**Product brief: tracked solar panel cleaning robot**

**Who and why**
- Contractors who wash ground-mounted and roof solar arrays. Cleaning by hand is slow, and crews should stay off the glass.
- We want a radio-controlled tracked robot that washes panels while its operator stands beside the array.

**Performance**
- Clean at least 1,200 m²/h on straight passes.
- Run four hours on one charge of a 24 V battery.
- Climb 20 degrees on wet glass with the supply hose pulling 50 N.
- Cross steps of 40 mm and gaps of 100 mm between modules.

**Water**
- It must take the crews' hose, 14 mm outside and 8.5 mm bore, at up to 10 bar.
- The robot must not drive over its own hose.

**Handling**
- At most 50 kg without water, carried by two people; any dismantling for this is done without tools.
- Each lifting point takes 200 N.
- At most 1,400 mm wide, hose and hose connection excluded, to fit the crews' trailers.

**Safety and environment**
- Only soft parts may touch the glass.
- It stops at the edge of the array, on loss of radio and by an emergency stop. It stays put on a slope without power.
- IP65 to IEC 60529. Full sun at up to 45 °C. The body is black, like the rest of our range.

**Volume and cost**
- 200 robots a year.
- Build cost about €4,000. At most €10,000 for all special tooling.

**Maker**
- We have machining, sheet metal, welding, assembly and electronics test. Regional firms supply castings, mouldings, extrusions, rubber parts, printed parts, coatings and circuit boards.

## Design

**What the brief asks of the machine**

1. **Climbing force.** At the 50 kg limit, a 20 degree slope takes 50 × 9.81 × sin 20° = 168 N. The hose adds 50 N, so the tracks must push 218 N before any brush drag.
2. **Heat.** I take 70 °C inside a sealed black body in full sun. Plastic wheels, belt tension and battery all have to live with that.
3. **Tooling.** €10,000 does not pay for moulds for three sizes of wheel, at an assumed €6,000 each, let alone a moulded track. I therefore use stock belts, sheet, bar and profile.

**Cleaning a wide strip without a long nose**

4. **One roller brush ahead of the body.** Two discs covering the same strip would be 570 mm across each and would push the head far forward. The roller is 130 mm in diameter. Twelve segments of 95 mm clean 1,140 mm. Their cores are polypropylene, which water does not swell.
5. **Brush drive.** A 150 W motor with a 12:1 planetary head gives 250 rpm and 4.9 N·m, or 4.9 / 0.065 = 75 N at the bristle tips. It lies behind the beam and drives through a 1:1 chain, because a motor on the brush's end would add its 185 mm to the width.
6. **Head structure.** A 20 × 40 mm slotted beam carries the hood, a 6 mm plate at each end and two lugs. The lugs pivot on 10 mm spring-loaded pins, so the head lifts up to 20 degrees over a step. Two bolts 15 mm below the pivot set the brush height: 2.1 mm of bolt moves the brush 2.1 × 143 / 15 = 20 mm.

**Tracks that climb, hold and stay on**

7. **Track.** A 540 H 400 timing belt with bonded rubber tread, 101.6 mm wide. Its 10 mm guide rib runs in an 11 mm groove in every wheel and holds it sideways in skid turns.
8. **Motor and gearbox.** Each side has a 120 W, 3,000 rpm motor on a 60:1 worm. At an efficiency of 0.45 that is 0.382 × 60 × 0.45 = 10.3 N·m. On a pitch radius of 68.7 mm, both tracks push 300 N, which at 50 kg leaves 82 N for brush and rolling drag. Motors of 80 W would push 200 N and fail the slope. A planetary gearbox would waste less power but need a brake; the worm locks itself.
9. **Large wheel in front.** The front drive wheel has 34 teeth and the rear idler 26. With tread, the front track's radius is 78.0 mm. The body's rounded lower front corner lies at most 75.0 mm from that axle, so the track meets a step before the body does. At the rear, a 45 degree ramp in the floor does the same job.
10. **Support at both ends.** A wheel hung on the gearbox would load it about 70 mm beyond its hollow output. A 6 mm side plate outside the track carries a bearing for the drive shaft and ties the outer ends of the axles.
11. **Belt tension.** A jack bolt and a pull screw move the idler's axle, each through disc springs set to 150 N. The springs give way as the wheels grow with heat. Moving the idler 20 mm forward frees 40 mm of belt for fitting.

**Keeping the hose off the tracks**

12. **Swivel and rigid arm.** A hose on the rear wall would fall under the tracks in reverse. A brass swivel on the lid carries a 20 × 2.5 mm stainless tube, which holds the hose coupling's end 553 mm from the swivel; the track's edge is at 258 mm. The weakest section is the arm's thread: 50 N × 532 mm / 314 mm³ = 85 MPa.
13. **Parking.** A spring-loaded pin locks the arm straight aft before the lid opens. The hose can load it with 50 × 553 / 25 = 1.1 kN, so a welded tie braces its post.
14. **Water stays outside.** Feed tube, spray line and six nozzles never enter the body.

**A sealed body that two people can carry**

15. **Body.** The tub is 3 mm 5052 sheet, bent and welded to a 2 mm deck. A casting would need a pattern and still need most of the holes machined.
16. **Carrying.** With its head on, the robot is nose-heavy. The head comes off by drawing two pins, unscrewing the brush plug by hand and pulling out the feed tube. The supply hose leaves its arm by a union nut with a fluted 28 mm grip; with a nut for a spanner, the carriers would drag the hose along. An assumed 1.5 N·m by hand presses the nut's 18 mm thread home with about 1.5 / (0.2 × 0.018) = 417 N, while water at 10 bar and the hose pull with at most 254 + 50 = 304 N. The body then hangs from two 8 mm handles. At 200 N, a handle sees at most 200 × 90 / 4 / 50.3 = 90 MPa.
17. **Battery.** The pack holds 25.9 V × 40 Ah = 1,036 Wh. It stands in 10 mm foam, which slows its heating. The lamp warns at 50 °C and the brush stops at 55 °C.
18. **Stopping.** Four downward ultrasonic sensors sit on the frame, so they do not tilt with the head. The front pair looks 106 mm ahead of the drive axle. The controller lets the robot cross gaps of up to 20 mm by itself and stops it at wider ones. The emergency stop opens the relays of all three drives.
19. **Cables.** Leads that pass the pack run in saddles along the side walls. The brush lead runs in a 12 mm conduit clipped to the beam, and each sensor lead has its own gland.

**How the main families are made at 200 a year**

- **Tub, deck, lid, hood, head bracket:** laser-cut and bent. Holes beside bends are drilled afterwards.
- **Side plates, end plates, outriggers:** laser-cut 6061, with precise holes drilled in jigs.
- **Wheels and rollers:** acetal bar, turned and hobbed.
- **Shafts, axles, hubs, housings, spacers:** turned. The drive shaft is 420 stainless, with a hardened and ground land for its seal.
- **Beam, core tube, angles:** sawn from stock profile and drilled.
- **Head lugs, jack blocks, hinge knuckles:** milled from 6061.
- **Chain cover:** printed in ASA.
- **Foam pads:** cut from sheet.
- **Bought:** gearmotors, belts, chain, brush segments, bearings, battery, sensors, lid stay, index plungers, water fittings.

**Assembly and service**

1. Press in the studs, weld bracket and deck to the tub, coat.
2. Fit handles and panel parts.
3. Fit rollers, standoffs and idlers from outside. Bring the gearmotors in through the hatch, then add shafts, seals and drive wheels.
4. Slip on the belts, fit the side plates, set the tension.
5. Fit sensors, board, wiring and battery.
6. Build the head on the bench and hang it on its pins.
7. Build the swivel on the lid, hang the lid, connect the feed tube.

To change the pack, park the arm, undo two knobs and lift the lid until its stay latches. Then ease two thumb screws, slide off the battery bar and pull the pack's plug.

**Check against the brief**

- **1,200 m²/h:** met on straight passes; 1.14 m × 21.6 m/min × 60 = 1,477 m²/h, less the stops at wide gaps, which may take up to 60 × (1 − 1,200 / 1,477) = 11 minutes an hour and are to be timed.
- **Four hours at 24 V:** to be tested; at the estimated mean draw the energy only just suffices, 1,036 / 250 = 4.1 h. An aged pack would fall short, so a larger one has to be sized. Missed by a little in the hottest sun: the pack is estimated at 57 °C after four hours, past the brush's cut-off. The foam must be thicker, which takes room beside the pack and in height, where the lid's ribs leave 8 mm for floor and cover together. At full rated load it lasts about two hours.
- **20 degrees with 50 N:** to be tested, as the motors have little to spare. At 37 kg a track needs an estimated 9.5 of its rated 10.3 N·m, and at 42.5 kg about 9.5 + 5.5 × 9.81 × sin 20° × 0.0687 / 2 = 10.1 N·m. At the full 50 kg the same drag would overload them; above about 44 kg the robot needs stronger gearmotors. Grip is to be tested: at 37 kg the tread needs a friction coefficient of (124 + 50) / 341 = 0.51 before brush drag; if it has less, its rubber must change. Skid turns exceed the rated torque for some seconds.
- **Steps of 40 mm:** to be tested, since the bristles must lift the head before the chain cover, at work 25 to 30 mm above the glass, reaches the edge. If they fold instead, the head needs soft runners.
- **Gaps of 100 mm:** to be tested. The edge sensors also see a gap, so the controller's response needs setting on a real array. Waiting 100 mm for new glass would leave 106 − 100 = 6 mm before the drive axle passes an edge, and nothing in reverse, where the rear pair looks 93 mm past the idler axle, so the robot crosses only the usual 20 mm gaps by itself; at wider ones it stops until the operator sends it on.
- **Hose size:** met; the coupling's tail and ferrule are made for 14 × 8.5 mm. **10 bar:** missed in hot sun. The push-in fittings are rated for it at 70 °C, but heat weakens polyurethane, and the tubes are rated for it only when cool. They too must take 10 bar at 70 °C; a stiffer feed tube may hinder the head. The swivel is to be tested.
- **Hose clear of the tracks:** the arm holds it out, but only the hose's pull turns it. In reverse a slack hose can still come under the tracks, so a way to keep it taut has to be worked out; the trailing part is to be tested in turns.
- **50 kg:** met by estimate at 37 kg. Adding up the pieces' weights gives about 42.5 kg, so the first robot is to be weighed.
- **Two people, no tools:** met, in two loads, with the supply hose unscrewed from its arm by hand. The body's balance under its handles is to be tested.
- **200 N per lifting point:** met in the handle rod at 90 MPa, where 304 stainless yields at about 205 MPa; deck and screws are to be tested.
- **1,400 mm wide:** met at 1,264 mm over the screw heads.
- **Only soft parts on the glass:** met on flat glass; the floor's screw heads clear it by 15 mm. At steps it depends on the head lifting in time.
- **Stops:** emergency stop and radio failsafe are provided. Edge stopping on wet glass is to be tested. Staying put without power is missed on slippery glass: the worms hold, but they cannot stop the tracks from slipping, so the body needs an eye for a safety line anchored above the array.
- **IP65, and full sun at 45 °C:** IP65 is to be tested. Full sun is missed until foam and water tubes are changed; the 70 °C inside is assumed, so the drives' own heat must be added to the sum.
- **Black body:** met; the price is the pack's heat.
- **€4,000 and €10,000 tooling:** not costed; parts and tools must be priced before release. Stock belts, bent sheet, and hobbed instead of moulded wheels serve both.
- **200 a year:** the processes chosen suit it.

**To do next**

The model that follows has none of these changes yet; all four hold up its release.

1. Size the eye, and keep its line taut and clear of tracks, brush and hose arm, also in turns.
2. Select the hotter-rated tubes; the feed tube must still bend as the head lifts and the lid opens.
3. Size the larger pack and its foam, counting the heat of the pack and the drives.
4. Work out how to keep the supply hose taut in reverse.

design.py (build123d, millimetres) builds the pieces and their assembly, and ends with product, the parts list, where each made piece names the folder of its shop programs. Its other words: bodies: what moves as one, the first standing still; joins: how the copies of a body hold; joints: a tree, each at 0 in the pose drawn; stops: copies that meet at the end of a range; loops: pins that close a linkage; couples: gears, screws, belts and cables; rolls: how it runs on the floor; cables: drawn only; order: each copy with the way it comes from, and how far; show: about six seconds of the product at work; along: threaded on before the wire is fixed; slings: cloth or cord fast to two bodies; yearly: how many are made in a year; spec: the ratings, loads, sizes and flows of such a product; drives: what moves each axis. Part 1 of 4:

FILE: design.py
"""Tracked solar panel cleaning robot. x runs along the brush, y aft from the body's front wall, z up from the glass."""
from math import acos, atan, atan2, copysign, cos, degrees, hypot, pi, radians, sin, tan

from build123d import *


SIDES = (1, -1)  # the robot's left and right
UP = (Align.CENTER, Align.CENTER, Align.MIN)
DOWN = (Align.CENTER, Align.CENTER, Align.MAX)
FROM_LEFT = (Align.MIN, Align.CENTER)

# Threads and fasteners
COARSE = {3: 0.5, 4: 0.7, 5: 0.8, 6: 1.0, 8: 1.25}
CLEAR = {3: 3.4, 4: 4.5, 5: 5.5, 6: 6.6}
SEALED = {3: 3.2, 4: 4.3, 5: 5.3, 6: 6.4}  # close holes under sealing screws and nuts
WASHER = {4: (4.3, 9, 0.8), 5: (5.3, 10, 1)}
END_WASHER = (6.4, 17, 3)  # DIN 7349 M6
FINE = 1.5
G_QUARTER, G_QUARTER_PITCH = 13.157, 1.337  # ISO 7 Rp1/4
G_EIGHTH, G_EIGHTH_PITCH = 9.728, 0.907  # ISO 228 G1/8
KEY = 5  # DIN 6885, 5 x 5
KEY_DEPTH, KEY_LENGTH = 3, 28
ROLLER_BEARING, IDLER_BEARING, MAIN_BEARING, SWIVEL_BEARING = (10, 26, 8), (15, 32, 9), (15, 28, 7), (17, 30, 7)  # 6000, 6002, 6902, 6903, all stainless 2RS
SLIP, TIGHT_JOURNAL = 0.01, 0.01  # bearing fits g6 and k5; seats in metal are H7
PLASTIC_SEAT, END_FLOAT = 0.2, 0.8  # at 70 C an idler's acetal seat has grown 0.15 and a roller 0.4 in length
STUD, WALL_STUD, OUTRIGGER_STUD, GUIDE_STUD = 6, 15, 20, 25  # clinch studs M6 and their lengths
LEAD_IN, CENTRE = 0.5, 4

# Body
WALL, SKIN = 3, 2
TUB_HALF, TUB_LENGTH, TUB_TOP = 143, 625, 164
TUB_BOTTOM, RAMP = 18, 55  # the floor rises aft at 45 degrees, so that the tracks meet a step first
FLOOR = TUB_BOTTOM + WALL
DECK_TOP = TUB_TOP + SKIN
DECK_HALF, WING_FRONT, WING_REAR, WING_RELIEF = 257, 6, 598, 4
LIP_LENGTH, LIP_ANGLE, LIP_CORNER = 25, 42, 8
LID_HALF, LID_FRONT, LID_REAR, LID_TOP, LID_SKIRT = 124, 90, 605, 178, 11
HATCH_HALF, HATCH_FRONT, HATCH_REAR = 104, 112, 555
RIM_WIDTH, RIM_HEIGHT, RIM_RADIUS, RIM_LAND, RIM_SEAM = 4, 6, 16, 4, 0.4
GASKET, GASKET_WIDTH = 6, 14  # the rim sinks a third into it
STIFFENER_HALF, STIFFENER_FRONT, STIFFENER_REAR, STIFFENER_DEPTH, STIFFENER_EDGE, STIFFENER_WEB = 90, 122, 545, 24, 20, 90
# A telescopic stay latches the open lid; 50 N on the upright arm's hose put 350 N on it
STAY_FOOT, STAY_HEAD = (490, 155), (190, 160)  # y, z of its pivots under the deck and on the lid's rib
STAY_TUBE, STAY_ROD, STAY_SPARE, STAY_LUG = (16, 8, 250), (12, 4), 2, (20, 12)
STAY_SHOULDER, STAY_PIVOT, STAY_THREAD, STAY_SCREW_HEAD = 6, 8, 9, (13, 3.1)  # DIN 923 M6 x 6
HINGE_Y, HINGE_Z, HINGE_X, LID_SWING = 84, 172, 40, 100
KNUCKLE_R, KNUCKLE_FOOT, KNUCKLE_LENGTH, KNUCKLE_BORE, KNUCKLE_GAP = 5, 6, 18, 5.2, 0.4
KNOB_X, KNOB_Y = 72, 583
KNOB_STUD, BOSS_D, BOSS_SPIGOT, BOSS_SINK = 12, 14, 10, 8
HANDLE_X, HANDLE_Y, HANDLE_SPAN, HANDLE_HEIGHT, HANDLE_D, HANDLE_BEND = 133, 317, 90, 36, 8, 12
FOOT_D, FOOT_HEIGHT, FOOT_FLOOR = 14, 10, 3
ACCESS_HOLE = 7  # a driver reaches the handle screws through the floor

# Tracks: ISO 5296 belt 540 H 400
PITCH, BELT_TEETH, BELT_WIDTH, PITCH_LINE = 12.7, 108, 101.6, 0.7
BELT_BACK, TOOTH_HEIGHT, TOOTH_ROOT, TOOTH_TIP = 3, 2.3, 6.1, 4.4
RIB_WIDTH, RIB_HEIGHT, GROOVE_WIDTH, GROOVE_DEPTH = 10, 6, 11, 7
TREAD, CHEVRONS, CHEVRON_SWEEP, CHEVRON_GAP, CHEVRON_DEPTH = 7, 68, 24, 4, 5
MODULE, PRESSURE_ANGLE, SHIFT, HOB_CORNER = 4, 20, -0.25, 0.9  # hobbed gaps for the belt's teeth
DRIVE_TEETH, IDLER_TEETH, ROLLER_TEETH = 34, 26, 12
TRACK_X, WHEEL_WIDTH = 207, 100
WHEEL_X = TRACK_X - WHEEL_WIDTH / 2
DRIVE_Y, SPAN = 49, 494.8
IDLER_Y = DRIVE_Y + SPAN
ROLLER_YS = [151 + 100 * k for k in range(4)]
STANDOFF_YS, STANDOFF_Z, STANDOFF_D = [160 + 152 * k for k in range(3)], 73, 12
PLATE, PLATE_X, PLATE_TOP, PLATE_BOTTOM, PLATE_REAR, PLATE_BOSS = 6, 263, 82, 25, 594, 25
AXLE_LENGTH = PLATE_X - TUB_HALF
AXLE_FOOT, AXLE_FLATS, STANDOFF_FLATS, FLATS_LENGTH = 14.5, 13, 10, 8
PLATE_PLUGS, PLATE_PLUG_HOLE = [(y - 30, 32) for y in ROLLER_YS[1:]], 6
TENSION_AHEAD, TENSION_AFT, TENSION_SLOT = 20, 6, 15.4  # fully ahead, the idler gives 40 of slack; the belt's rib needs 38 to pass over the teeth
JACK_X, JACK_Y, JACK_BLOCK, JACK_SCREWS = 276, 506, (12, 24, 14), 15
# Jack bolt and pull screw each bear on a stack of DIN 2093 disc springs: bore, diameter, thickness, discs, fitted and free length
# Each presses with 150 N at 20 C and 265 N at 70 C, when the idler has given 1.2; they close solid before the belt can jump a tooth
JACK_SPRING, PULL_SPRING = (6.2, 12.5, 0.5, 9, 6.5, 7.65), (5.2, 10, 0.5, 15, 10, 11.25)
JACK_BOLT, JACK_HEAD_Y, PULL_SCREW = 70, 566, 60
AXLE_COLLAR_D = 22
GUIDE, GUIDE_FRONT, GUIDE_REAR, GUIDE_HEIGHT = 12, 36, 26, 52
GUIDE_STUDS = [((TENSION_AFT - TENSION_AHEAD) / 2, s * 17) for s in SIDES]  # their nuts stand in the idler's dish
DRIVE_DISH, DRIVE_DISH_OUT, IDLER_DISH, IDLER_DISH_DEPTH = 118, 32, 84, 25
DRIVE_DISH_IN, HUB_D, HUB_FLANGE, HUB_FLANGE_D = 44, 28, 8, 70
DISH_FLOORS, DISH_RADIUS = (108, 116), 8  # the dishes taper to round corners, so that the rim stands 8 thick on the web
HUB_CIRCLE = 56
HUB_X = WHEEL_X + DRIVE_DISH_IN - HUB_FLANGE
HUB_END = WHEEL_X + WHEEL_WIDTH - DRIVE_DISH_OUT
HOUSING_D, HOUSING_HEIGHT, HOUSING_CIRCLE = 48, 11, 38
HOUSING_PILOT, HOUSING_SPIGOT, HOUSING_MOUTH, HOUSING_LIP = 25, 3, 22, 1.5
HOUSING_CLIP = (23.6, 29.4, 1.2)  # DIN 472 28, as it sits in its groove
BEARING_TOP = HOUSING_LIP + MAIN_BEARING[2]
SPACER_D, SHOULDER_D = 19, 18

# Size 030 worm gearmotor
GEARBOX_WIDTH, GEARBOX_PILOT, GEARBOX_CIRCLE, GEARBOX_BORE, GEARBOX_HUB, WORM_RISE = 56, 55, 65, 14, 63, 30
GEARBOX_RING, GEARBOX_RING_D = 6, 78  # it keeps the motor off the wall
GEARBOX_X = TUB_HALF - WALL - GEARBOX_RING - GEARBOX_WIDTH / 2
GEARBOX_SCREWS = [(GEARBOX_CIRCLE / 2 * cos(radians(a)), GEARBOX_CIRCLE / 2 * sin(radians(a))) for a in range(45, 360, 90)]
TRACK_MOTOR_D, TRACK_MOTOR_END = 63, 186
SEAL, SEAL_HOLDER_D, SEAL_HOLDER, SEAL_MOUTH, SEAL_FLOOR = (20, 30, 7), 82, 7, 25, 0  # DIN 3760 AS seal
SEAL_LAND, SEAL_LEAD, SHAFT_NECK = 15, 3.5, 17.5  # its hardened and ground land, and the lead-in of 20 degrees
GEARBOX_SCREW = 25
HOLDER_RING, HOLDER_REBATE, HOLDER_SPIGOT = (75, 2), 1.5, 5  # O-ring against the wall, and spigot through it into the gearbox ring
# The outer bearing locates the drive shaft, whose keyed end floats in the hollow output
SHAFT_START, SHAFT_STEP, SHAFT_END = GEARBOX_X - GEARBOX_HUB / 2 + 1, GEARBOX_X + GEARBOX_HUB / 2 + 1.5, PLATE_X + PLATE + BEARING_TOP - 0.5
SHAFT_KEYS = (GEARBOX_X, (HUB_X + HUB_END) / 2)

# Brush head
BRUSH_Y, BRUSH_D, BRUSH_CORE = -188, 130, 50
BRUSH_Z = BRUSH_D / 2
SEGMENTS, SEGMENT, TUFT_RINGS, TUFTS = 12, 95, 4, 40
CORE_TUBE, CORE_WALL = 30, 2
CORE_PLAY = 0.6  # the raw tube may be 0.3 over or under its sizes
COLLAR, COLLAR_FLAT = 10, 23.5
BRUSH_HALF = SEGMENTS * SEGMENT / 2
BRUSH_PADS, BRUSH_PAD, BRUSH_PAD_FITTED = 2, 6, 4  # at each end, they take up the length of the segments and their growth with heat
COLLAR_X = BRUSH_HALF + BRUSH_PADS * BRUSH_PAD_FITTED
CORE_HALF = COLLAR_X + COLLAR
STUB_PLUG, STUB_CORNERS, STUB_DEPTH, STUB_COLLAR = CORE_TUBE - 2 * CORE_WALL - CORE_PLAY, 29.5, 50, 2  # a square plug, bonded in with epoxy
STUB_HOLLOW, STUB_HOLLOW_DEPTH = 20, 32
BRUSH_FLOAT = 1.5  # the idle end's bearing slides so far each way in its housing
BEAM_Y, BEAM_DEPTH, BEAM_HEIGHT, BEAM_HALF, BEAM_CORES = -97, 20, 40, 604, 20
SLOT_MOUTH, SLOT_LIP, SLOT_WIDTH, SLOT_DEPTH = 6.2, 1.8, 11, 6.1  # slot 6
BEAM_FRONT, BEAM_REAR = BEAM_Y - BEAM_DEPTH / 2, BEAM_Y + BEAM_DEPTH / 2
SLOT_ZS = (BRUSH_Z + BEAM_CORES / 2, BRUSH_Z - BEAM_CORES / 2)
HOOD_HALF, HOOD_SKIN = 600, 1.5
HOOD = [(-276, 109), (-186, 140), (-156, 136), (-122, 119), (BEAM_FRONT, 88), (BEAM_FRONT, 62)]  # outer face: y, z
HOOD_SLOPE = atan2(HOOD[1][1] - HOOD[0][1], HOOD[1][0] - HOOD[0][0])
HOOD_SCREW_XS = [-550 + 220 * k for k in range(6)]
ARM_R, ARM_HEIGHT = 24, 40
CHAIN_PITCH, CHAIN_LINKS, CHAIN_ROLLER, SPROCKET_TEETH = 9.525, 42, 6.35, 13  # ISO 606 06B
SPROCKET_HUB, SPROCKET_LENGTH, SPROCKET_WIDTH = 28, 25, 5.3
SPROCKET_R = CHAIN_PITCH / 2 / sin(pi / SPROCKET_TEETH)
SPROCKET_X = BEAM_HALF + PLATE + 1
CHAIN_SPAN, CHAIN_RISE = (CHAIN_LINKS - SPROCKET_TEETH) * CHAIN_PITCH / 2, 7.5  # mm, degrees
MOTOR_Y, MOTOR_Z = BRUSH_Y + CHAIN_SPAN * cos(radians(CHAIN_RISE)), BRUSH_Z + CHAIN_SPAN * sin(radians(CHAIN_RISE))
MOTOR_D, MOTOR_BAND, MOTOR_LENGTH, GEARHEAD_D, GEARHEAD_LENGTH = 60, 62, 185, 56, 60
MOTOR_PILOT, MOTOR_CIRCLE, CHAIN_SLACK = 24, 42, 3
MOTOR_SCREWS = [(MOTOR_CIRCLE / 2 * cos(radians(a)), MOTOR_CIRCLE / 2 * sin(radians(a))) for a in range(45, 360, 90)]
COVER_R, COVER_DEPTH, COVER_WALL, COVER_BOSS = 30, 34.5, 2, 10
COVER_SCREWS = [(36, 0), (107, 0)]

# Head mount: with the brush on a step of 50, all behind it is 52 or more above the glass
BRACKET, BRACKET_HALF, BRACKET_TOP, BRACKET_BOTTOM = 4, 118, 97, 52
BRACKET_WINDOW, GROMMET_Y, GROMMET_HOLE = (150, 22), -20, 8  # for the front sensors' glands and leads
PIVOT_Y, PIVOT_Z, PIVOT_D, HEAD_LIFT = -45, 76, 10, 20
# The pivots are index plungers: the head comes off by hand and is carried by its beam, and the body then balances under its handles
PLUNGER_THREAD, PLUNGER_NOSE, PLUNGER_HEAD, PLUNGER_STROKE = 16, 17, 8, 12
LUG, LUG_BASE, LUG_WIDTH, LUG_NOSE, LUG_SCREWS, LUG_PLAY = 18, 7, 56, 12, 38, 0.5
LUG_X = BRACKET_HALF - BRACKET - LUG_PLAY - LUG / 2
BLADE_BOTTOM = 55
DEPTH_X, DEPTH_Z, DEPTH_BOLT, DEPTH_POST, DEPTH_POST_D = 100, 61, 20, 20, 8.7
CONDUIT_D, CONDUIT_X, CONDUIT_FOOT = 12, -200, 3

# Water
TUBE_D, TUBE_BORE = 10, 6.5
NOZZLE_PITCH, SPRAY_INSET, SPRAY_HEIGHT = 224, 12, 9
TEE_XS = [NOZZLE_PITCH * k for k in (-1.5, -0.5, 0.5, 1.5)]
ELBOW_X = NOZZLE_PITCH * 2.5
CLIP_XS, CLIP_REACH = (-522, -NOZZLE_PITCH, NOZZLE_PITCH, 522), 14
FITTING_D, FITTING_ARM, TUBE_STOP, FEED_RISE = 17, 21, 7, 30
SWIVEL_Y, ARM_Z, ARM_TURN = 248, 292, -14
PEDESTAL, PEDESTAL_HALF, PEDESTAL_FRONT, PEDESTAL_REAR = 4, 38, 230, 294
PEDESTAL_SCREWS = [(x, y) for x in (-24, 24) for y in (243, 283)]
POST_D, POST_BOTTOM, POST_TOP, OUTLET_Z = 24, LID_TOP + PEDESTAL, 224, 199
SWIVEL_D, SWIVEL_BOTTOM, SWIVEL_NECK, SWIVEL_TOP = 50, 238, 283, 308
SWIVEL_BLOCK, SWIVEL_BACK, SWIVEL_FRONT, SWIVEL_LEDGE, WEEP_Z = 26, 11, 21, 279, 273.5  # the head stands toward the arm, over three facets of 45 degrees
SPINDLE_D, SPINDLE_FLATS = 22, 19
SPINDLE_THREAD, SPINDLE_BOTTOM, SPINDLE_TOP, SPINDLE_BORE = 14, 207.5, 282, 6.5
SWIVEL_BEARING_ZS, SPINDLE_NECK, SPINDLE_NECK_Z = (241.5, 263.5), 19.5, 235
SEAL_BORE, LAND_GAP, O_RING_ZS = 14, 0.2, (277, 280)  # under the hose's pull the lands move 0.1 at most
ARM_D, ARM_WALL, ARM_START, ARM_END, ARM_THREAD, ROOT_THREAD = 20, 2.5, 8, 500, 15, 20
ARM_RING = (ARM_D, 24, 5)
COUPLING_DEPTH, COUPLING_LENGTH, FERRULE_D, FERRULE_BARE, SLEEVE_D, SLEEVE_LENGTH, HOSE_D = 11, 64, 16, 6, 20, 68, 14
HOSE_BORE, HOSE_LENGTH, TAIL_BORE, TAIL_NECK, NECK_LENGTH, BARB_D, BARB, BARBS, CRIMP = 8.5, 84, 6, 10, 2, 9.3, 4, 5, 0.5
# An index plunger behind the swivel parks the arm straight aft before the lid is opened
LOCK_TURN, LOCK_Z, LOCK_R, LOCK_POST, LOCK_THREAD, LOCK_PIN, LOCK_STROKE = 125, 246, 34, 22, 10, 5, 5
LOCK_PLATE, TIE_Z, TIE_WIDTH = 6, 212, 20  # a tie joins its post to the pedestal's; 50 N on the arm's end put 1.1 kN on the pin and 90 MPa in them
PARK = 90 - ARM_TURN

# Electrics
SOCKET, ANTENNA, EARTH = (40, 145), (-46, 144), (17, 121)  # x, z on the front wall
PANEL_THREAD, PANEL_HOLE = 22, 22.4
PANEL_XS, PANEL_Z = {"fuse": 90, "switch": 35, "stop": -30, "lamp": -95}, 118
VENT, VENT_THREAD = (62, 145), 12  # x, z on the rear wall
SENSOR, SENSOR_SCREWS = (32, 12, 20), 25
FRONT_SENSOR_X, REAR_SENSOR_X = 275, 222  # all on the frame: ahead and outboard of the tracks, and on outriggers behind them
SHROUD, SHROUD_Y, SHROUD_TOP, FRONT_GLAND = (20, 30), -66, 86, (14, 74)  # an angle on each cheek of the bracket is the front sensor's arm, roof and apron
OUTRIGGER_ROOT, OUTRIGGER_Z, OUTRIGGER_STUD_XS, GLAND_X, GLAND_THREAD = 100, 87, (109, 129), 75, 12
BATTERY, BATTERY_Y, BATTERY_PLAY = (160, 230, 106), 400, 1
PAD = 10  # foam lines the pack's bay all round: from 30 C, in a body at 70 C, the cells stay under 60 C for the four hours of a charge
BAY = [size + BATTERY_PLAY + 2 * PAD for size in BATTERY[:2]]
BATTERY_Z = FLOOR + PAD
GRIP_WELL, GRIP, CHARGE_SOCKET = (110, 90, 32), (22, 10), (-55, 95)
ANGLE, ANGLE_HALF, ANGLE_SCREW_X, ANGLE_HOLE = 25, 100, 85, 15
ANGLE_YS = [BATTERY_Y + s * BAY[1] / 2 for s in SIDES]
POST_YS = [y + s * ANGLE_HOLE for s, y in zip(SIDES, ANGLE_YS)]
STOP_X, STOP_HALF, STOP_SCREW_Y = BAY[0] / 2, 45, 32  # the angles beside the pack
ANGLE_SCREWS = [(s * ANGLE_SCREW_X, y) for y in POST_YS for s in SIDES] + [(s * (STOP_X + ANGLE_HOLE), BATTERY_Y + e * STOP_SCREW_Y) for s in SIDES for e in SIDES]
BAR_Z, BAR_WIDTH, PAD_NOTCH = FLOOR + WALL + AXLE_LENGTH, 25, 52
BOARD, BOARD_Y, BOARD_RISE, BOARD_HOLE = (140, 124, 2), 180, 10, 3.2
BOARD_Z = FLOOR + BOARD_RISE
BOARD_HOLES = [(x, y) for x in (-64, 64) for y in (-56, 56)]
SHIELD, SHIELD_RISE = 2, 45
PLUGS = {"supply": (0, -26), "brush": (44, 56), "left": (0, 56), "right": (-44, 56), "radio": (-30, -56), "earth": (24, -56), "right front": (35, -56), "left front": (46.5, -56),
         "pack heat": (64, 1), "switch": (64, -8), "left rear": (64, -22), "stop": (-64, -8), "lamp": (-64, -19), "right rear": (-64, -32)}  # places on the board
RECEIVER, RECEIVER_SIZE = (-20, 80), (26, 44, 14)
SADDLE_YS, SADDLE_Z, SADDLE_WINDOW = (285, 425), 56, (28, 18)


def pitch_r(teeth):
    return teeth * PITCH / 2 / pi


def tip_r(teeth):
    return pitch_r(teeth) - PITCH_LINE


DRIVE_Z, IDLER_Z, ROLLER_Z = (tip_r(n) + BELT_BACK + TREAD for n in (DRIVE_TEETH, IDLER_TEETH, ROLLER_TEETH))
TOP_RUN = 2 * atan((DRIVE_Z - IDLER_Z) / SPAN)


def polar(r, angle):
    return r * cos(angle), r * sin(angle)


def at(origin, z_dir=(0, 0, 1), x_dir=None):
    return Location(Plane(origin=origin, x_dir=x_dir, z_dir=z_dir))


def across(side, x, y, z, spin=0):
    """A place on one side of the robot whose z points outward; spin turns its x from aft toward up."""
    return at((side * x, y, z), (side, 0, 0), (0, 1, 0)) * Rot(0, 0, side * spin)


def inward(side, x, y, z):
    return across(-side, -x, y, z)


def turned(profile):
    """The half section of a round piece, from its corners (diameter, z)."""
    with BuildSketch(Plane.XZ) as section:
        with BuildLine():
            Polyline([(d / 2, z) for d, z in profile], close=True)
        make_face()
    return section.sketch


def stepped(steps, start=0, first=LEAD_IN, last=LEAD_IN):
    """Corners (diameter, z) of a row of steps (diameter, end); a negative chamfer opens a bore."""
    corners, z = [], start
    for d, end in steps:
        corners += [(d, z), (d, end)]
        z = end
    (d0, z0), (d1, z1) = corners[0], corners[-1]
    head = [(d0 - 2 * first, z0), (d0, z0 + abs(first))] if first else [corners[0]]
    tail = [(d1, z1 - abs(last)), (d1 - 2 * last, z1)] if last else [corners[-1]]
    return head + corners[1:-1] + tail


def bored(steps, start=0):
    return stepped(steps, start, -LEAD_IN, -LEAD_IN)


def lathe_section(outside, inside=None):
    return turned(outside + (inside or [(0, outside[0][1]), (0, outside[-1][1])])[::-1])


def drill_point(d):
    return d / 2 / tan(radians(59))


def tap_drill(size, pitch=None):
    return round(size - (pitch or COARSE[size]), 1)


def drill_depth(size, depth, pitch=None):
    return depth + 2 * (pitch or COARSE[size])


def tapped_hole(size, depth, pitch=None):
    """A blind tapped hole that goes down from z = 0."""
    core, deep = tap_drill(size, pitch), drill_depth(size, depth, pitch)
    with BuildPart(mode=Mode.PRIVATE) as hole:
        revolve(turned([(0, 0), (size, 0), (size, -depth), (core, -depth), (core, -deep), (0, -deep - drill_point(core))]), Axis.Z)
    return hole.part


def drilled_hole(d, depth):
    """A blind hole that goes down from z = 0."""
    with BuildPart(mode=Mode.PRIVATE) as hole:
        revolve(turned([(0, 0), (d, 0), (d, -depth), (0, -depth - drill_point(d))]), Axis.Z)
    return hole.part


def beyond_flats(flats, z=0):
    """What is milled off a round piece for a spanner."""
    with BuildSketch(Plane.XY.offset(z)) as scrap:
        with Locations([(s * (flats / 2 + 2), 0) for s in SIDES]):
            Rectangle(4, 2 * flats)
    return scrap.sketch


def thread(male, d, start, end, pitch=None):
    return {"male": male, "d": d, "pitch": pitch or COARSE[d], "from": list(start), "to": list(end)}


def bent_strip(points, thickness, plane):
    """The section of a bent sheet: its outer face runs through points, with the metal on the right."""
    ways = [(Vector(b) - Vector(a)).normalized() for a, b in zip(points, points[1:])]
    rights = [Vector(w.Y, -w.X) for w in ways]
    mitres = [rights[0], *((a + b) / (1 + a.dot(b)) for a, b in zip(rights, rights[1:])), rights[-1]]
    inner = [Vector(p) + m * thickness for p, m in zip(points, mitres)]
    with BuildSketch(plane) as section:
        Polygon(*inner, *points[::-1], align=None)
        for corners, radius in ((points, 2 * thickness), (inner, thickness)):
            fillet([section.vertices().sort_by_distance(corner)[0] for corner in corners[1:-1]], radius)
    return section.sketch


def tray(half, length, height, t, ramp=0):
    """A floor with four walls bent up from it; the side walls cover the ends of the other two, and the rear one may begin as a ramp."""
    # The tub's corner seams and bend reliefs are welded shut; they are drawn open, as bent
    zone, gap = 2 * t, 0.5
    low, foot = zone + gap, length - ramp
    rear = [(length, height), (length, ramp)] if ramp else [(length, height)]
    with BuildPart(mode=Mode.PRIVATE) as part:
        extrude(bent_strip([(half, height), (half, 0), (-half, 0), (-half, height)], t, Plane.XZ.offset(-zone)), foot - 2 * zone, dir=(0, 1, 0))
        extrude(bent_strip([(foot + low, low) if ramp else rear[0], (foot, 0), (0, 0), (0, height)], t, Plane.YZ), half - zone, both=True)
        with BuildSketch(Plane.YZ.offset(half - t), Plane.YZ.offset(-half)):
            Polygon((0, low), (foot + low if ramp else foot, low), *rear[::-1], (0, height), align=None)
        extrude(amount=t)
        with Locations((0, t / 2, low), *([] if ramp else [(0, length - t / 2, low)])):
            Box(2 * (half - t - gap), t, height - low, align=UP)
        if ramp:
            extrude(bent_strip([*rear, (foot + low, low)], t, Plane.YZ), half - t - gap, both=True)
    return part.part


# ---------------------------------------------------------------- Body

HANDLE_FEET = [(s * HANDLE_X, HANDLE_Y + e * HANDLE_SPAN / 2) for s in SIDES for e in SIDES]
OUTRIGGER_STUDS = [(s * x, OUTRIGGER_Z) for s in SIDES for x in OUTRIGGER_STUD_XS]
FRONT_GLANDS = [(s * FRONT_GLAND[0], FRONT_GLAND[1]) for s in SIDES]


def make_tub():
    with BuildPart() as tub:
        with Locations((0, 0, TUB_BOTTOM)):
            add(tray(TUB_HALF, TUB_LENGTH, TUB_TOP - TUB_BOTTOM, WALL, RAMP))
        with BuildSketch(Plane.YZ):  # running gear
            with Locations((DRIVE_Y, DRIVE_Z)):
                Circle(GEARBOX_PILOT / 2 + 0.15)
                for turn in (45, 135):
                    SlotCenterToCenter(GEARBOX_CIRCLE, CLEAR[6], rotation=turn)
            with Locations([(y, ROLLER_Z) for y in ROLLER_YS], [(y, STANDOFF_Z) for y in STANDOFF_YS], [(IDLER_Y + y, IDLER_Z + z) for y, z in GUIDE_STUDS]):
                Circle(STUD / 2)
        extrude(amount=TUB_HALF, both=True, mode=Mode.SUBTRACT)
        with BuildSketch(Plane.XZ):  # front wall
            for place, d in [(SOCKET, PANEL_HOLE), (ANTENNA, 6.6), (EARTH, SEALED[4]), (FRONT_GLANDS, GLAND_THREAD + 0.2)]:
                with Locations(place):
                    Circle(d / 2)
        extrude(amount=-WALL, mode=Mode.SUBTRACT)
        with BuildSketch(Plane.XZ.offset(-TUB_LENGTH)):  # rear wall
            for places, d in [([(x, PANEL_Z) for x in PANEL_XS.values()], PANEL_HOLE), ([VENT], VENT_THREAD + 0.2),
                              ([(s * GLAND_X, OUTRIGGER_Z) for s in SIDES], GLAND_THREAD + 0.2), (OUTRIGGER_STUDS, STUD)]:
                with Locations(places):
                    Circle(d / 2)
        extrude(amount=WALL, mode=Mode.SUBTRACT)
        with BuildSketch(Plane.XY.offset(TUB_BOTTOM)):  # floor
            for places, d in [(ANGLE_SCREWS, SEALED[5]), ([(0, y) for y in POST_YS], STUD), ([(x, BOARD_Y + y) for x, y in BOARD_HOLES], SEALED[3]), (HANDLE_FEET, ACCESS_HOLE)]:
                with Locations(places):
                    Circle(d / 2)
        extrude(amount=WALL, mode=Mode.SUBTRACT)
    return tub.part


HATCH_Y, HATCH_LENGTH = (HATCH_FRONT + HATCH_REAR) / 2, HATCH_REAR - HATCH_FRONT
RIM_SIZE = (2 * (HATCH_HALF + RIM_LAND) + RIM_WIDTH, HATCH_LENGTH + 2 * RIM_LAND + RIM_WIDTH)  # on its centre line


def make_deck():
    reach, drop = polar(LIP_LENGTH, radians(LIP_ANGLE))
    wing = [(WING_FRONT - reach, SKIN - drop), (WING_FRONT, SKIN), (WING_REAR, SKIN), (WING_REAR + reach, SKIN - drop)]
    root = TUB_HALF + WING_RELIEF
    with BuildPart() as deck:
        for side in SIDES:
            extrude(bent_strip(wing, SKIN, Plane.YZ.offset(side * root)), DECK_HALF - root, dir=(side, 0, 0))
        tips = [e for e in deck.edges().filter_by(GeomType.LINE) if abs(e.length - SKIN) < 0.01 and abs(e.center().X) > DECK_HALF - 0.01]
        fillet(tips, LIP_CORNER)
        with BuildSketch():
            with Locations((0, TUB_LENGTH / 2)):
                Rectangle(2 * TUB_HALF, TUB_LENGTH)
            with Locations((0, (WING_FRONT + WING_REAR) / 2)):
                Rectangle(2 * root, WING_REAR - WING_FRONT - 2 * WING_RELIEF)
            with Locations((0, HATCH_Y)):
                RectangleRounded(2 * HATCH_HALF, HATCH_LENGTH, RIM_RADIUS - RIM_WIDTH / 2 - RIM_LAND, mode=Mode.SUBTRACT)
            with Locations(HANDLE_FEET):
                Circle(SEALED[5] / 2, mode=Mode.SUBTRACT)
            with Locations([(s * KNOB_X, KNOB_Y) for s in SIDES]):
                Circle(BOSS_SPIGOT / 2 + 0.15, mode=Mode.SUBTRACT)
        extrude(amount=SKIN)
    return deck.part


def make_hatch_rim():
    # Its butt seam is welded shut and dressed; it is drawn open, as bent
    wide, long = RIM_SIZE
    with BuildPart() as rim:
        with BuildSketch():
            RectangleRounded(wide + RIM_WIDTH, long + RIM_WIDTH, RIM_RADIUS + RIM_WIDTH / 2)
            RectangleRounded(wide - RIM_WIDTH, long - RIM_WIDTH, RIM_RADIUS - RIM_WIDTH / 2, mode=Mode.SUBTRACT)
            with Locations((0, long / 2)):
                Rectangle(RIM_SEAM, 2 * RIM_WIDTH, mode=Mode.SUBTRACT)
        extrude(amount=RIM_HEIGHT)
    return rim.part


def make_lid():
    """Built open side up, with its front edge on the x axis."""
    with BuildPart() as lid:
        add(tray(LID_HALF, LID_REAR - LID_FRONT, LID_SKIRT, SKIN))
        with BuildSketch():
            with Locations([(x, y - LID_FRONT) for x, y in [*PEDESTAL_SCREWS, (0, KNOB_Y)]]):
                Circle(CLEAR[4] / 2)
            with Locations([(s * KNOB_X, KNOB_Y - LID_FRONT) for s in SIDES]):
                Circle(CLEAR[6] / 2)
        extrude(amount=SKIN, mode=Mode.SUBTRACT)
    return lid.part


BOSS_HEIGHT, BOSS_TAP = LID_TOP - SKIN - DECK_TOP, 12
KNOB_BOSS = stepped([(BOSS_SPIGOT, 0), (BOSS_D, BOSS_HEIGHT)], -BOSS_SINK)


def make_knob_boss():
    """The lid is clamped on its top; its thread is blind, so that no water passes."""
    with BuildPart() as boss:
        revolve(lathe_section(KNOB_BOSS), Axis.Z)
        with Locations((0, 0, BOSS_HEIGHT)):
            add(tapped_hole(5, BOSS_TAP), mode=Mode.SUBTRACT)
    return boss.part


def make_lid_stiffener():
    """Two ribs, and a web that carries the pedestal; built like the lid."""
    front, rear, web = (y - LID_FRONT for y in (STIFFENER_FRONT, STIFFENER_REAR, (PEDESTAL_FRONT + PEDESTAL_REAR) / 2))
    channel = [(STIFFENER_HALF, STIFFENER_DEPTH), (STIFFENER_HALF, 0), (-STIFFENER_HALF, 0), (-STIFFENER_HALF, STIFFENER_DEPTH)]
    with BuildPart() as stiffener:
        extrude(bent_strip(channel, WALL, Plane.XZ.offset(-front)), rear - front, dir=(0, 1, 0))
        with BuildSketch():
            with Locations([(0, web + s * (STIFFENER_WEB + HATCH_LENGTH) / 2) for s in SIDES]):
                RectangleRounded(2 * (STIFFENER_HALF - STIFFENER_EDGE), HATCH_LENGTH, STIFFENER_EDGE)
            with Locations([(x, y - LID_FRONT) for x, y in PEDESTAL_SCREWS]):
                Circle(SEALED[4] / 2)
        extrude(amount=WALL, mode=Mode.SUBTRACT)
        with Locations(at((-STIFFENER_HALF, STAY_HEAD[0] - LID_FRONT, LID_TOP - SKIN - STAY_HEAD[1]), (-1, 0, 0))):
            Hole(SEALED[6] / 2, WALL)
    return stiffener.part


STAY_X = STIFFENER_HALF + STAY_SHOULDER
STAY_WAY = Vector(STAY_HEAD) - Vector(STAY_FOOT)
STAY_OPEN = Vector(HINGE_Y, HINGE_Z) + (Vector(STAY_HEAD) - Vector(HINGE_Y, HINGE_Z)).rotate(Axis.Z, LID_SWING) - Vector(STAY_FOOT)
STAY_STROKE = STAY_OPEN.length - STAY_WAY.length
STAY_SLIDER, STAY_LIP, STAY_WALL, STAY_SWING = 80, 4, 0.8, 17
SLIDER_END = STAY_TUBE[2] - STAY_LIP - STAY_STROKE


def stay_eye(x, side):
    """An eye of the stay, cranked to one side of it."""
    with BuildPart(mode=Mode.PRIVATE) as eye:
        with BuildSketch(Plane.XY.offset(side * STAY_SHOULDER / 2)):
            with Locations((x, 0)):
                with Locations((side * STAY_TUBE[0] / 4, 0)):
                    SlotCenterToCenter(STAY_TUBE[0] / 2, STAY_TUBE[0])
                Circle(STAY_PIVOT / 2 + 0.1, mode=Mode.SUBTRACT)
        extrude(amount=STAY_SHOULDER / 2 - 0.2, both=True)
    return eye.part


def make_lid_stay():
    """The stay's tube, along x from its eye; the catch at its mouth snaps in at full length and is pressed to close the lid."""
    high, wide, length = STAY_TUBE
    with BuildPart() as tube:
        with Locations((high / 2 + 1, 0)):
            Box(length - high / 2 - 1, high, wide, align=(Align.MIN, Align.CENTER, Align.CENTER))
        add(stay_eye(0, 1))
        with Locations((length - 20, high / 2)):
            Box(24, 4, wide - 2)
        with BuildSketch(Plane.YZ.offset(length - STAY_LIP)):
            Rectangle(high - 2 * STAY_WALL, wide - 2 * STAY_WALL)
        extrude(amount=-(STAY_STROKE + STAY_SLIDER + STAY_SPARE), mode=Mode.SUBTRACT)
        with BuildSketch(Plane.YZ.offset(length)):
            Rectangle(STAY_ROD[0] + 0.2, STAY_ROD[1] + 0.2)
        extrude(amount=-STAY_LIP, mode=Mode.SUBTRACT)
    return tube.part


def make_stay_rod():
    """Built as it lies in the tube, with the lid shut."""
    with BuildPart() as rod:
        with BuildSketch(Plane.YZ.offset(SLIDER_END)):
            Rectangle(STAY_TUBE[0] - 2 * STAY_WALL - 0.2, STAY_TUBE[1] - 2 * STAY_WALL - 0.2)
        extrude(amount=-STAY_SLIDER)
        with BuildSketch(Plane.YZ.offset(SLIDER_END)):
            Rectangle(*STAY_ROD)
        extrude(amount=STAY_WAY.length - SLIDER_END - STAY_TUBE[0] / 2 - 1)
        add(stay_eye(STAY_WAY.length, -1))
    return rod.part


def make_stay_lug():
    """Built about the stay's pivot, with y up; its top is welded under the deck."""
    wide, thick = STAY_LUG
    with BuildPart() as lug:
        with BuildSketch():
            Circle(wide / 2)
            Rectangle(2 * wide, wide, align=(Align.CENTER, Align.MAX), mode=Mode.INTERSECT)
            Rectangle(wide, TUB_TOP - STAY_FOOT[1], align=(Align.CENTER, Align.MIN))
            Circle(6 / 2, mode=Mode.SUBTRACT)
        extrude(amount=thick)
    return lug.part


def make_lid_gasket():
    wide, long = RIM_SIZE
    with BuildPart() as gasket:
        with BuildSketch():
            RectangleRounded(wide + GASKET_WIDTH, long + GASKET_WIDTH, RIM_RADIUS + GASKET_WIDTH / 2)
            RectangleRounded(wide - GASKET_WIDTH, long - GASKET_WIDTH, RIM_RADIUS - GASKET_WIDTH / 2, mode=Mode.SUBTRACT)
        extrude(amount=GASKET)
    return gasket.part


def make_knuckle():
    """The foot at +x is welded on."""
    with BuildPart() as knuckle:
        with BuildSketch():
            Rectangle(KNUCKLE_FOOT, 2 * KNUCKLE_R, align=FROM_LEFT)
            Circle(KNUCKLE_R)
            Circle(KNUCKLE_BORE / 2, mode=Mode.SUBTRACT)
        extrude(amount=KNUCKLE_LENGTH)
    return knuckle.part


def clevis_pin(d, head_d, head, grip, groove_d, groove):
    """The outside of a headed pin with a groove for an E-clip; the head lies under z = 0."""
    return stepped([(head_d, 0), (d, grip), (groove_d, grip + groove), (d, grip + groove + 2.5)], -head)


HINGE_GRIP = 2 * KNUCKLE_LENGTH + KNUCKLE_GAP + 0.4
HINGE_PIN = clevis_pin(5, 8, 2, HINGE_GRIP, 4, 0.8)


def make_hinge_pin():
    with BuildPart() as pin:
        revolve(lathe_section(HINGE_PIN), Axis.Z)
    return pin.part


HANDLE_LEG, HANDLE_TAP = HANDLE_HEIGHT - FOOT_FLOOR, 9


def make_handle():
    with BuildPart() as handle:
        with BuildLine(Plane.XZ) as bow:
            FilletPolyline((-HANDLE_SPAN / 2, 0), (-HANDLE_SPAN / 2, HANDLE_LEG), (HANDLE_SPAN / 2, HANDLE_LEG), (HANDLE_SPAN / 2, 0), radius=HANDLE_BEND)
        with BuildSketch():
            with Locations((-HANDLE_SPAN / 2, 0)):
                Circle(HANDLE_D / 2)
        sweep(path=bow.line)
        with Locations([at((s * HANDLE_SPAN / 2, 0, 0), (0, 0, -1)) for s in SIDES]):
            add(tapped_hole(5, HANDLE_TAP), mode=Mode.SUBTRACT)
    return handle.part


HANDLE_FOOT = (stepped([(FOOT_D, FOOT_HEIGHT)], last=1.5), stepped([(CLEAR[5], FOOT_FLOOR), (HANDLE_D + 0.3, FOOT_HEIGHT)], 0, 0, 0))


def make_handle_foot():
    with BuildPart() as foot:
        revolve(lathe_section(*HANDLE_FOOT), Axis.Z)
    return foot.part


def angle_section(wide=ANGLE, high=ANGLE):
    with BuildSketch(Plane.YZ) as section:
        Polygon((0, 0), (wide, 0), (wide, WALL), (WALL, WALL), (WALL, high), (0, high), align=None)
    return section.sketch


CROSS_ANGLE_HOLES = {-ANGLE_SCREW_X: CLEAR[5], 0: CLEAR[STUD], ANGLE_SCREW_X: CLEAR[5]}


def make_cross_angle():
    with BuildPart() as angle:
        extrude(angle_section(), ANGLE_HALF, both=True)
        for x, d in CROSS_ANGLE_HOLES.items():
            with Locations((x, ANGLE_HOLE, 0)):
                Hole(d / 2)
    return angle.part


def make_side_angle():
    with BuildPart() as angle:
        extrude(angle_section(), STOP_HALF, both=True)
        with Locations([(s * STOP_SCREW_Y, ANGLE_HOLE, 0) for s in SIDES]):
            Hole(CLEAR[5] / 2)
    return angle.part


def make_battery_bar():
    """Its slots are open to one side: it slides off once the two thumb screws are eased."""
    with BuildPart() as bar:
        with BuildSketch():
            RectangleRounded(BAR_WIDTH, POST_YS[0] - POST_YS[1] + 18, 5)
            with Locations([(BAR_WIDTH / 2, y - BATTERY_Y) for y in POST_YS]):
                SlotCenterToCenter(BAR_WIDTH, CLEAR[5], mode=Mode.SUBTRACT)
        extrude(amount=PLATE)
    return bar.part


OUTRIGGER_TAPS = [(REAR_SENSOR_X + s * SENSOR_SCREWS / 2, 0) for s in SIDES]


def make_outrigger():
    """Its x is the distance from the robot's middle."""
    tip = REAR_SENSOR_X + SENSOR[0] / 2 + 1
    with BuildPart() as outrigger:
        with BuildSketch():
            with Locations(((OUTRIGGER_ROOT + tip) / 2, 0)):
                RectangleRounded(tip - OUTRIGGER_ROOT, SENSOR[2], 4)
            with Locations([(x, 0) for x in OUTRIGGER_STUD_XS]):
                Circle(CLEAR[STUD] / 2, mode=Mode.SUBTRACT)
            with Locations(OUTRIGGER_TAPS):
                Circle(3 / 2, mode=Mode.SUBTRACT)
        extrude(amount=PLATE)
    return outrigger.part


SHROUD_HALF = (FRONT_SENSOR_X + SENSOR[0] / 2 + 2 - BRACKET_HALF) / 2
SHROUD_X, FRONT_SENSOR_DROP = BRACKET_HALF + SHROUD_HALF, WALL + 1 + SENSOR[2] / 2
SHROUD_HOLES = [s * (FRONT_SENSOR_X - SHROUD_X + e * SENSOR_SCREWS / 2) for s in SIDES for e in SIDES]


def make_sensor_shroud():
    """Built roof down. It serves both sides: the outer two holes take the sensor, the inner two a tie for its lead."""
    with BuildPart() as shroud:
        extrude(angle_section(*SHROUD), SHROUD_HALF, both=True)
        with Locations([at((x, 0, FRONT_SENSOR_DROP), (0, 1, 0)) for x in SHROUD_HOLES]):
            Hole(CLEAR[3] / 2)
    return shroud.part


BAY_HEIGHT = BAR_Z - PAD - BATTERY_Z
oblong = lambda length, width: [(x * length / 2, y * width / 2) for x, y in ((1, 1), (-1, 1), (-1, -1), (1, -1))]
BAY_FLOOR, BAY_SIDE, BAY_END = oblong(*BAY), oblong(BAY[1], BAY_HEIGHT), oblong(BAY[0] - 2 * PAD, BAY_HEIGHT)
BAY_COVER = [(BAY[0] / 2 - x * PAD_NOTCH, BAY[1] / 2 - y * PAD_NOTCH) for x, y in ((0, 1), (1, 1), (1, 0))] + BAY_FLOOR[1:]


def foam_sheet(outline):
    with BuildPart(mode=Mode.PRIVATE) as sheet:
        with BuildSketch():
            Polygon(outline, align=None)
        extrude(amount=PAD)
    return sheet.part


def make_bay_floor():
    return foam_sheet(BAY_FLOOR)


def make_bay_side():
    return foam_sheet(BAY_SIDE)


def make_bay_end():
    return foam_sheet(BAY_END)


def make_battery_pad():
    """The bay's cover, which the bar squeezes on the pack; one corner is cut away for the plug."""
    return foam_sheet(BAY_COVER)


def board_outline():
    with BuildSketch() as outline:
        RectangleRounded(BOARD[0], BOARD[1], 3)
        with Locations(BOARD_HOLES):
            Circle(BOARD_HOLE / 2, mode=Mode.SUBTRACT)
    return outline.sketch


def make_controller_board():
    with BuildPart() as board:
        extrude(board_outline(), BOARD[2])
    return board.part


def make_drip_shield():
    with BuildPart() as shield:
        with BuildSketch():
            RectangleRounded(BOARD[0] + 6, BOARD[1] + 6, 6)
            with Locations(BOARD_HOLES):
                Circle(CLEAR[3] / 2 + 0.1, mode=Mode.SUBTRACT)
        extrude(amount=SHIELD)
    return shield.part


# ---------------------------------------------------------------- Running gear

def tooth_gaps(teeth):
    """The hobbed gaps of a track wheel, with a tooth on +x: the hob's round corner forms the foot of each flank, an involute the rest."""
    rolling, slant, rim = teeth * MODULE / 2, radians(PRESSURE_ANGLE), tip_r(teeth) + 1
    base, depth = rolling * cos(slant), (1.25 - SHIFT) * MODULE - HOB_CORNER
    land = MODULE * (pi / 4 - 1.25 * tan(slant)) - HOB_CORNER * tan(pi / 4 - slant / 2)
    involute = lambda r: tan(acos(base / r)) - acos(base / r)
    half = lambda r: MODULE * (pi / 4 - SHIFT * tan(slant)) / rolling - involute(rolling) + involute(r) if r > base else 0
    flank = []
    for normal in map(radians, (90, 70, 55, 44, 36, 30, 25, 22, PRESSURE_ANGLE)):
        u, v = rolling - depth - HOB_CORNER * sin(normal), depth / tan(normal) + HOB_CORNER * cos(normal)
        flank.append((hypot(u, v), max(atan2(v, u) - (depth / tan(normal) - land) / rolling, half(hypot(u, v)))))
    flank += [(r, half(r)) for r in ((flank[-1][0] + rim) / 2, rim)]
    with BuildSketch(mode=Mode.PRIVATE) as gap:
        with BuildLine():
            for s in SIDES:
                for k in range(0, len(flank) - 1, 2):
                    ThreePointArc([polar(r, s * angle) for r, angle in flank[k:k + 3]])
            for r, angle in (flank[0], flank[-1]):
                ThreePointArc(polar(r, -angle), (r, 0), polar(r, angle))
        make_face()
    with BuildSketch() as gaps:
        with PolarLocations(0, teeth, 180 / teeth):
            add(gap.sketch)
    return gaps.sketch


def wheel_rim(teeth):
    d = 2 * tip_r(teeth)
    return stepped([(d, (WHEEL_WIDTH - GROOVE_WIDTH) / 2), (d - 2 * GROOVE_DEPTH, (WHEEL_WIDTH + GROOVE_WIDTH) / 2), (d, WHEEL_WIDTH)])


IDLER_SEATS = (IDLER_DISH_DEPTH, WHEEL_WIDTH - IDLER_DISH_DEPTH - IDLER_BEARING[2])
IDLER_BORE, ROLLER_BORE = 25, 20
ROLLER_SEATS = (1, WHEEL_WIDTH - 1 - ROLLER_BEARING[2])
DISH_CORNERS = list(zip(DISH_FLOORS, (DRIVE_DISH_IN, WHEEL_WIDTH - DRIVE_DISH_OUT)))
DISH_MOUTH = bored([(DRIVE_DISH, WHEEL_WIDTH)])
DRIVE_WHEEL = (wheel_rim(DRIVE_TEETH), [*DISH_MOUTH[:2], DISH_CORNERS[0], *((HUB_D, z) for _, z in DISH_CORNERS), DISH_CORNERS[1], *DISH_MOUTH[2:]])

IDLER_WHEEL = (wheel_rim(IDLER_TEETH), bored([
    (IDLER_DISH, IDLER_SEATS[0]), (IDLER_BEARING[1] - PLASTIC_SEAT, IDLER_SEATS[0] + IDLER_BEARING[2]), (IDLER_BORE, IDLER_SEATS[1]),
    (IDLER_BEARING[1] - PLASTIC_SEAT, IDLER_SEATS[1] + IDLER_BEARING[2]), (IDLER_DISH, WHEEL_WIDTH)]))
ROLLER = (wheel_rim(ROLLER_TEETH), bored([
    (ROLLER_BEARING[1] - PLASTIC_SEAT, ROLLER_SEATS[0] + ROLLER_BEARING[2]), (ROLLER_BORE, ROLLER_SEATS[1]), (ROLLER_BEARING[1] - PLASTIC_SEAT, WHEEL_WIDTH)]))


def make_drive_wheel():
    with BuildPart() as wheel:
        with BuildSketch(Plane.XZ) as section:
            Polygon([(d / 2, z) for d, z in DRIVE_WHEEL[0] + DRIVE_WHEEL[1][::-1]], align=None)
            fillet([section.vertices().sort_by_distance((d / 2, z))[0] for d, z in DISH_CORNERS], DISH_RADIUS)
        revolve(axis=Axis.Z)
        extrude(tooth_gaps(DRIVE_TEETH), WHEEL_WIDTH, dir=(0, 0, 1), mode=Mode.SUBTRACT)
        with PolarLocations(HUB_CIRCLE / 2, 4, 180 / DRIVE_TEETH):
            Hole(CLEAR[5] / 2)
    return wheel.part


def make_idler_wheel():
    with BuildPart() as wheel:
        revolve(lathe_section(*IDLER_WHEEL), Axis.Z)
        extrude(tooth_gaps(IDLER_TEETH), WHEEL_WIDTH, dir=(0, 0, 1), mode=Mode.SUBTRACT)
    return wheel.part


def make_roller():
    with BuildPart() as roller:
        revolve(lathe_section(*ROLLER), Axis.Z)
        extrude(tooth_gaps(ROLLER_TEETH), WHEEL_WIDTH, dir=(0, 0, 1), mode=Mode.SUBTRACT)
    return roller.part


JOURNAL = MAIN_BEARING[0]
HUB_KEYWAY = JOURNAL / 2 + 2.3
WHEEL_HUB = (stepped([(HUB_FLANGE_D, HUB_FLANGE), (HUB_D - 0.05, HUB_END - HUB_X)]), stepped([(JOURNAL + 0.02, HUB_END - HUB_X)], 0, 0, -LEAD_IN))


def make_wheel_hub():
    with BuildPart() as hub:
        revolve(lathe_section(*WHEEL_HUB), Axis.Z)
        with BuildSketch():
            Rectangle(HUB_KEYWAY, KEY, align=FROM_LEFT)
            with PolarLocations(HUB_CIRCLE / 2, 4):
                Circle(5 / 2)
        extrude(amount=HUB_END - HUB_X, mode=Mode.SUBTRACT)
    return hub.part


def keyseat(d, z, length):
    """A closed keyseat on the +x side of a shaft."""
    with BuildSketch(Plane((d / 2 - KEY_DEPTH, 0, z), (0, 0, 1), (1, 0, 0))) as seat:
        SlotOverall(length, KEY)
    return seat.sketch


SHAFT_LENGTH, END_TAP, FOOT_TAP, SHAFT_TAP, BEAM_TAP = SHAFT_END - SHAFT_START, 15, 14, 15, 17
LAND = (SHAFT_STEP - SHAFT_START, SHAFT_STEP - SHAFT_START + SEAL_LAND)
DRIVE_SHAFT = (stepped([(GEARBOX_BORE - 0.02, LAND[0]), (SEAL[0], LAND[1])], last=0)
               + stepped([(SHAFT_NECK, HUB_X - SHAFT_START), (JOURNAL - SLIP, SHAFT_LENGTH)], LAND[1] + SEAL_LEAD, first=0))
SHAFT_SEATS = [(d, x - SHAFT_START, KEY_LENGTH) for d, x in zip((GEARBOX_BORE, JOURNAL), SHAFT_KEYS)]


def make_drive_shaft():
    with BuildPart() as shaft:
        revolve(lathe_section(DRIVE_SHAFT), Axis.Z)
        for seat in SHAFT_SEATS:
            extrude(keyseat(*seat), KEY, mode=Mode.SUBTRACT)
        with Locations((0, 0, SHAFT_LENGTH)):
            add(tapped_hole(6, SHAFT_TAP), mode=Mode.SUBTRACT)
        revolve(turned([(0, 0), (CENTRE, 0), (0, CENTRE / 2)]), Axis.Z, mode=Mode.SUBTRACT)
    return shaft.part


def spacer(d, bore, length):
    return stepped([(d, length)], 0, 0.3, 0.3), stepped([(bore, length)], 0, 0, 0)


DRIVE_SPACER = spacer(SPACER_D, JOURNAL + 0.5, PLATE_X + PLATE + HOUSING_LIP - HUB_END)
IDLER_SPACER = spacer(20, IDLER_BEARING[0] + 0.5, PLATE_X - END_FLOAT - WHEEL_X - IDLER_SEATS[1] - IDLER_BEARING[2])
ROLLER_SPACER = spacer(AXLE_FOOT, ROLLER_BEARING[0] + 0.2, PLATE_X - END_FLOAT - WHEEL_X - ROLLER_SEATS[1] - ROLLER_BEARING[2])


def make_drive_spacer():
    with BuildPart() as sleeve:
        revolve(lathe_section(*DRIVE_SPACER), Axis.Z)
    return sleeve.part


def make_idler_spacer():
    with BuildPart() as sleeve:
        revolve(lathe_section(*IDLER_SPACER), Axis.Z)
    return sleeve.part


def make_roller_spacer():
    with BuildPart() as sleeve:
        revolve(lathe_section(*ROLLER_SPACER), Axis.Z)
    return sleeve.part


IDLER_AXLE_X, IDLER_AXLE_LENGTH = TUB_HALF + 0.5, 140
IDLER_AXLE = stepped([(IDLER_BEARING[0] - 0.02, GUIDE - 0.5), (19.5, WHEEL_X + IDLER_SEATS[0] - IDLER_AXLE_X), (IDLER_BEARING[0] - 0.02, IDLER_AXLE_LENGTH)])
IDLER_AXLE_TAPS = [(5, GUIDE / 2 - 0.5), (6, JACK_X - IDLER_AXLE_X)]


def make_idler_axle():
    with BuildPart() as axle:
        revolve(lathe_section(IDLER_AXLE), Axis.Z)
        for size, z in IDLER_AXLE_TAPS:
            with Locations(at((0, 0, z), (1, 0, 0))):
                Hole(size / 2)
        revolve(turned([(0, IDLER_AXLE_LENGTH), (CENTRE, IDLER_AXLE_LENGTH), (0, IDLER_AXLE_LENGTH - CENTRE / 2)]), Axis.Z, mode=Mode.SUBTRACT)
    return axle.part


AXLE_COLLAR_X = PLATE_X + PLATE + 0.5
AXLE_COLLAR = spacer(AXLE_COLLAR_D, IDLER_BEARING[0] + 0.5, 2 * (JACK_X - AXLE_COLLAR_X))


def make_axle_collar():
    """The jack bolt passes through it and the idler's axle, which it keeps against the side plate."""
    with BuildPart() as collar:
        revolve(lathe_section(*AXLE_COLLAR), Axis.Z)
        with Locations(at((0, 0, JACK_X - AXLE_COLLAR_X), (1, 0, 0))):
            Hole(CLEAR[6] / 2)
    return collar.part


ROLLER_AXLE = stepped([(AXLE_FOOT, WHEEL_X + ROLLER_SEATS[0] - TUB_HALF), (ROLLER_BEARING[0] - 0.02, AXLE_LENGTH)])
STANDOFF = stepped([(STANDOFF_D, AXLE_LENGTH)])


def make_roller_axle():
    """Its foot is screwed on a stud in the wall."""
    with BuildPart() as axle:
        revolve(lathe_section(ROLLER_AXLE), Axis.Z)
        extrude(beyond_flats(AXLE_FLATS), FLATS_LENGTH, mode=Mode.SUBTRACT)
        with Locations(at((0, 0, 0), (0, 0, -1))):
            add(tapped_hole(STUD, FOOT_TAP), mode=Mode.SUBTRACT)
        with Locations((0, 0, AXLE_LENGTH)):
            add(tapped_hole(5, END_TAP), mode=Mode.SUBTRACT)
    return axle.part


def make_standoff():
    with BuildPart() as standoff:
        revolve(lathe_section(STANDOFF), Axis.Z)
        extrude(beyond_flats(STANDOFF_FLATS, AXLE_LENGTH - FLATS_LENGTH), FLATS_LENGTH, mode=Mode.SUBTRACT)
        with Locations(at((0, 0, 0), (0, 0, -1))):
            add(tapped_hole(STUD, FOOT_TAP), mode=Mode.SUBTRACT)
        with Locations((0, 0, AXLE_LENGTH)):
            add(tapped_hole(5, END_TAP), mode=Mode.SUBTRACT)
    return standoff.part


GEARBOX_RING_SECTION = (stepped([(GEARBOX_RING_D, GEARBOX_RING)]), bored([(GEARBOX_PILOT + 0.04, GEARBOX_RING)]))


def make_gearbox_ring():
    """The gearbox's pilot enters it from one side, the seal holder's spigot from the other."""
    with BuildPart() as ring:
        revolve(lathe_section(*GEARBOX_RING_SECTION), Axis.Z)
        with Locations(GEARBOX_SCREWS):
            Hole(SEALED[6] / 2)
    return ring.part


SEAL_HOLDER_RING = (stepped([(GEARBOX_PILOT - 0.02, 0), (HOLDER_RING[0], HOLDER_REBATE), (SEAL_HOLDER_D, SEAL_HOLDER)], -HOLDER_SPIGOT),
                    stepped([(SEAL_MOUTH, SEAL_FLOOR), (SEAL[1], SEAL_HOLDER)], -HOLDER_SPIGOT, 0, -LEAD_IN))


def make_seal_holder():
    with BuildPart() as holder:
        revolve(lathe_section(*SEAL_HOLDER_RING), Axis.Z)
        with Locations(GEARBOX_SCREWS):
            Hole(SEALED[6] / 2)
    return holder.part


BEARING_HOUSING = (stepped([(HOUSING_PILOT - 0.04, 0), (HOUSING_D, HOUSING_HEIGHT)], -HOUSING_SPIGOT, last=1), stepped([
    (HOUSING_MOUTH, HOUSING_LIP), (MAIN_BEARING[1], BEARING_TOP), (HOUSING_CLIP[1], BEARING_TOP + HOUSING_CLIP[2] + 0.1), (MAIN_BEARING[1], HOUSING_HEIGHT)], -HOUSING_SPIGOT, 0, -0.3))
HOUSING_SCREWS = [(s * HOUSING_CIRCLE / 2, 0) for s in SIDES]


def make_bearing_housing():
    with BuildPart() as housing:
        revolve(lathe_section(*BEARING_HOUSING), Axis.Z)
        with Locations(HOUSING_SCREWS):
            Hole(CLEAR[4] / 2)
    return housing.part


SIDE_PLATE_TAPS = [(DRIVE_Y + y, DRIVE_Z + z) for y, z in HOUSING_SCREWS] + [(JACK_Y - JACK_BLOCK[0] / 2, IDLER_Z + s * JACK_SCREWS / 2) for s in SIDES]


def tension_slot():
    with BuildSketch() as slot:
        with Locations(((TENSION_AFT - TENSION_AHEAD) / 2, 0)):
            SlotCenterToCenter(TENSION_AHEAD + TENSION_AFT, TENSION_SLOT)
    return slot.sketch


def make_side_plate():
    """Its x is the robot's y, its y the height."""
    height, middle = PLATE_TOP - PLATE_BOTTOM, (PLATE_TOP + PLATE_BOTTOM) / 2
    with BuildPart() as plate:
        with BuildSketch():
            Polygon((DRIVE_Y - 15, DRIVE_Z - 20), (DRIVE_Y + 30, PLATE_BOTTOM), (PLATE_REAR - height / 2, PLATE_BOTTOM),
                    (PLATE_REAR - height / 2, PLATE_TOP), (DRIVE_Y, PLATE_TOP), align=None)
            with Locations((PLATE_REAR - height / 2, middle)):
                Circle(height / 2)
            with Locations((DRIVE_Y, DRIVE_Z)):
                Circle(PLATE_BOSS)
                Circle(HOUSING_PILOT / 2, mode=Mode.SUBTRACT)
            with Locations(PLATE_PLUGS):
                Circle(PLATE_PLUG_HOLE / 2, mode=Mode.SUBTRACT)
            with Locations((IDLER_Y, IDLER_Z)):
                add(tension_slot(), mode=Mode.SUBTRACT)
            with Locations([(y, ROLLER_Z) for y in ROLLER_YS], [(y, STANDOFF_Z) for y in STANDOFF_YS]):
                Circle(CLEAR[5] / 2, mode=Mode.SUBTRACT)
            with Locations(SIDE_PLATE_TAPS):
                Circle(4 / 2, mode=Mode.SUBTRACT)
        extrude(amount=PLATE)
    return plate.part
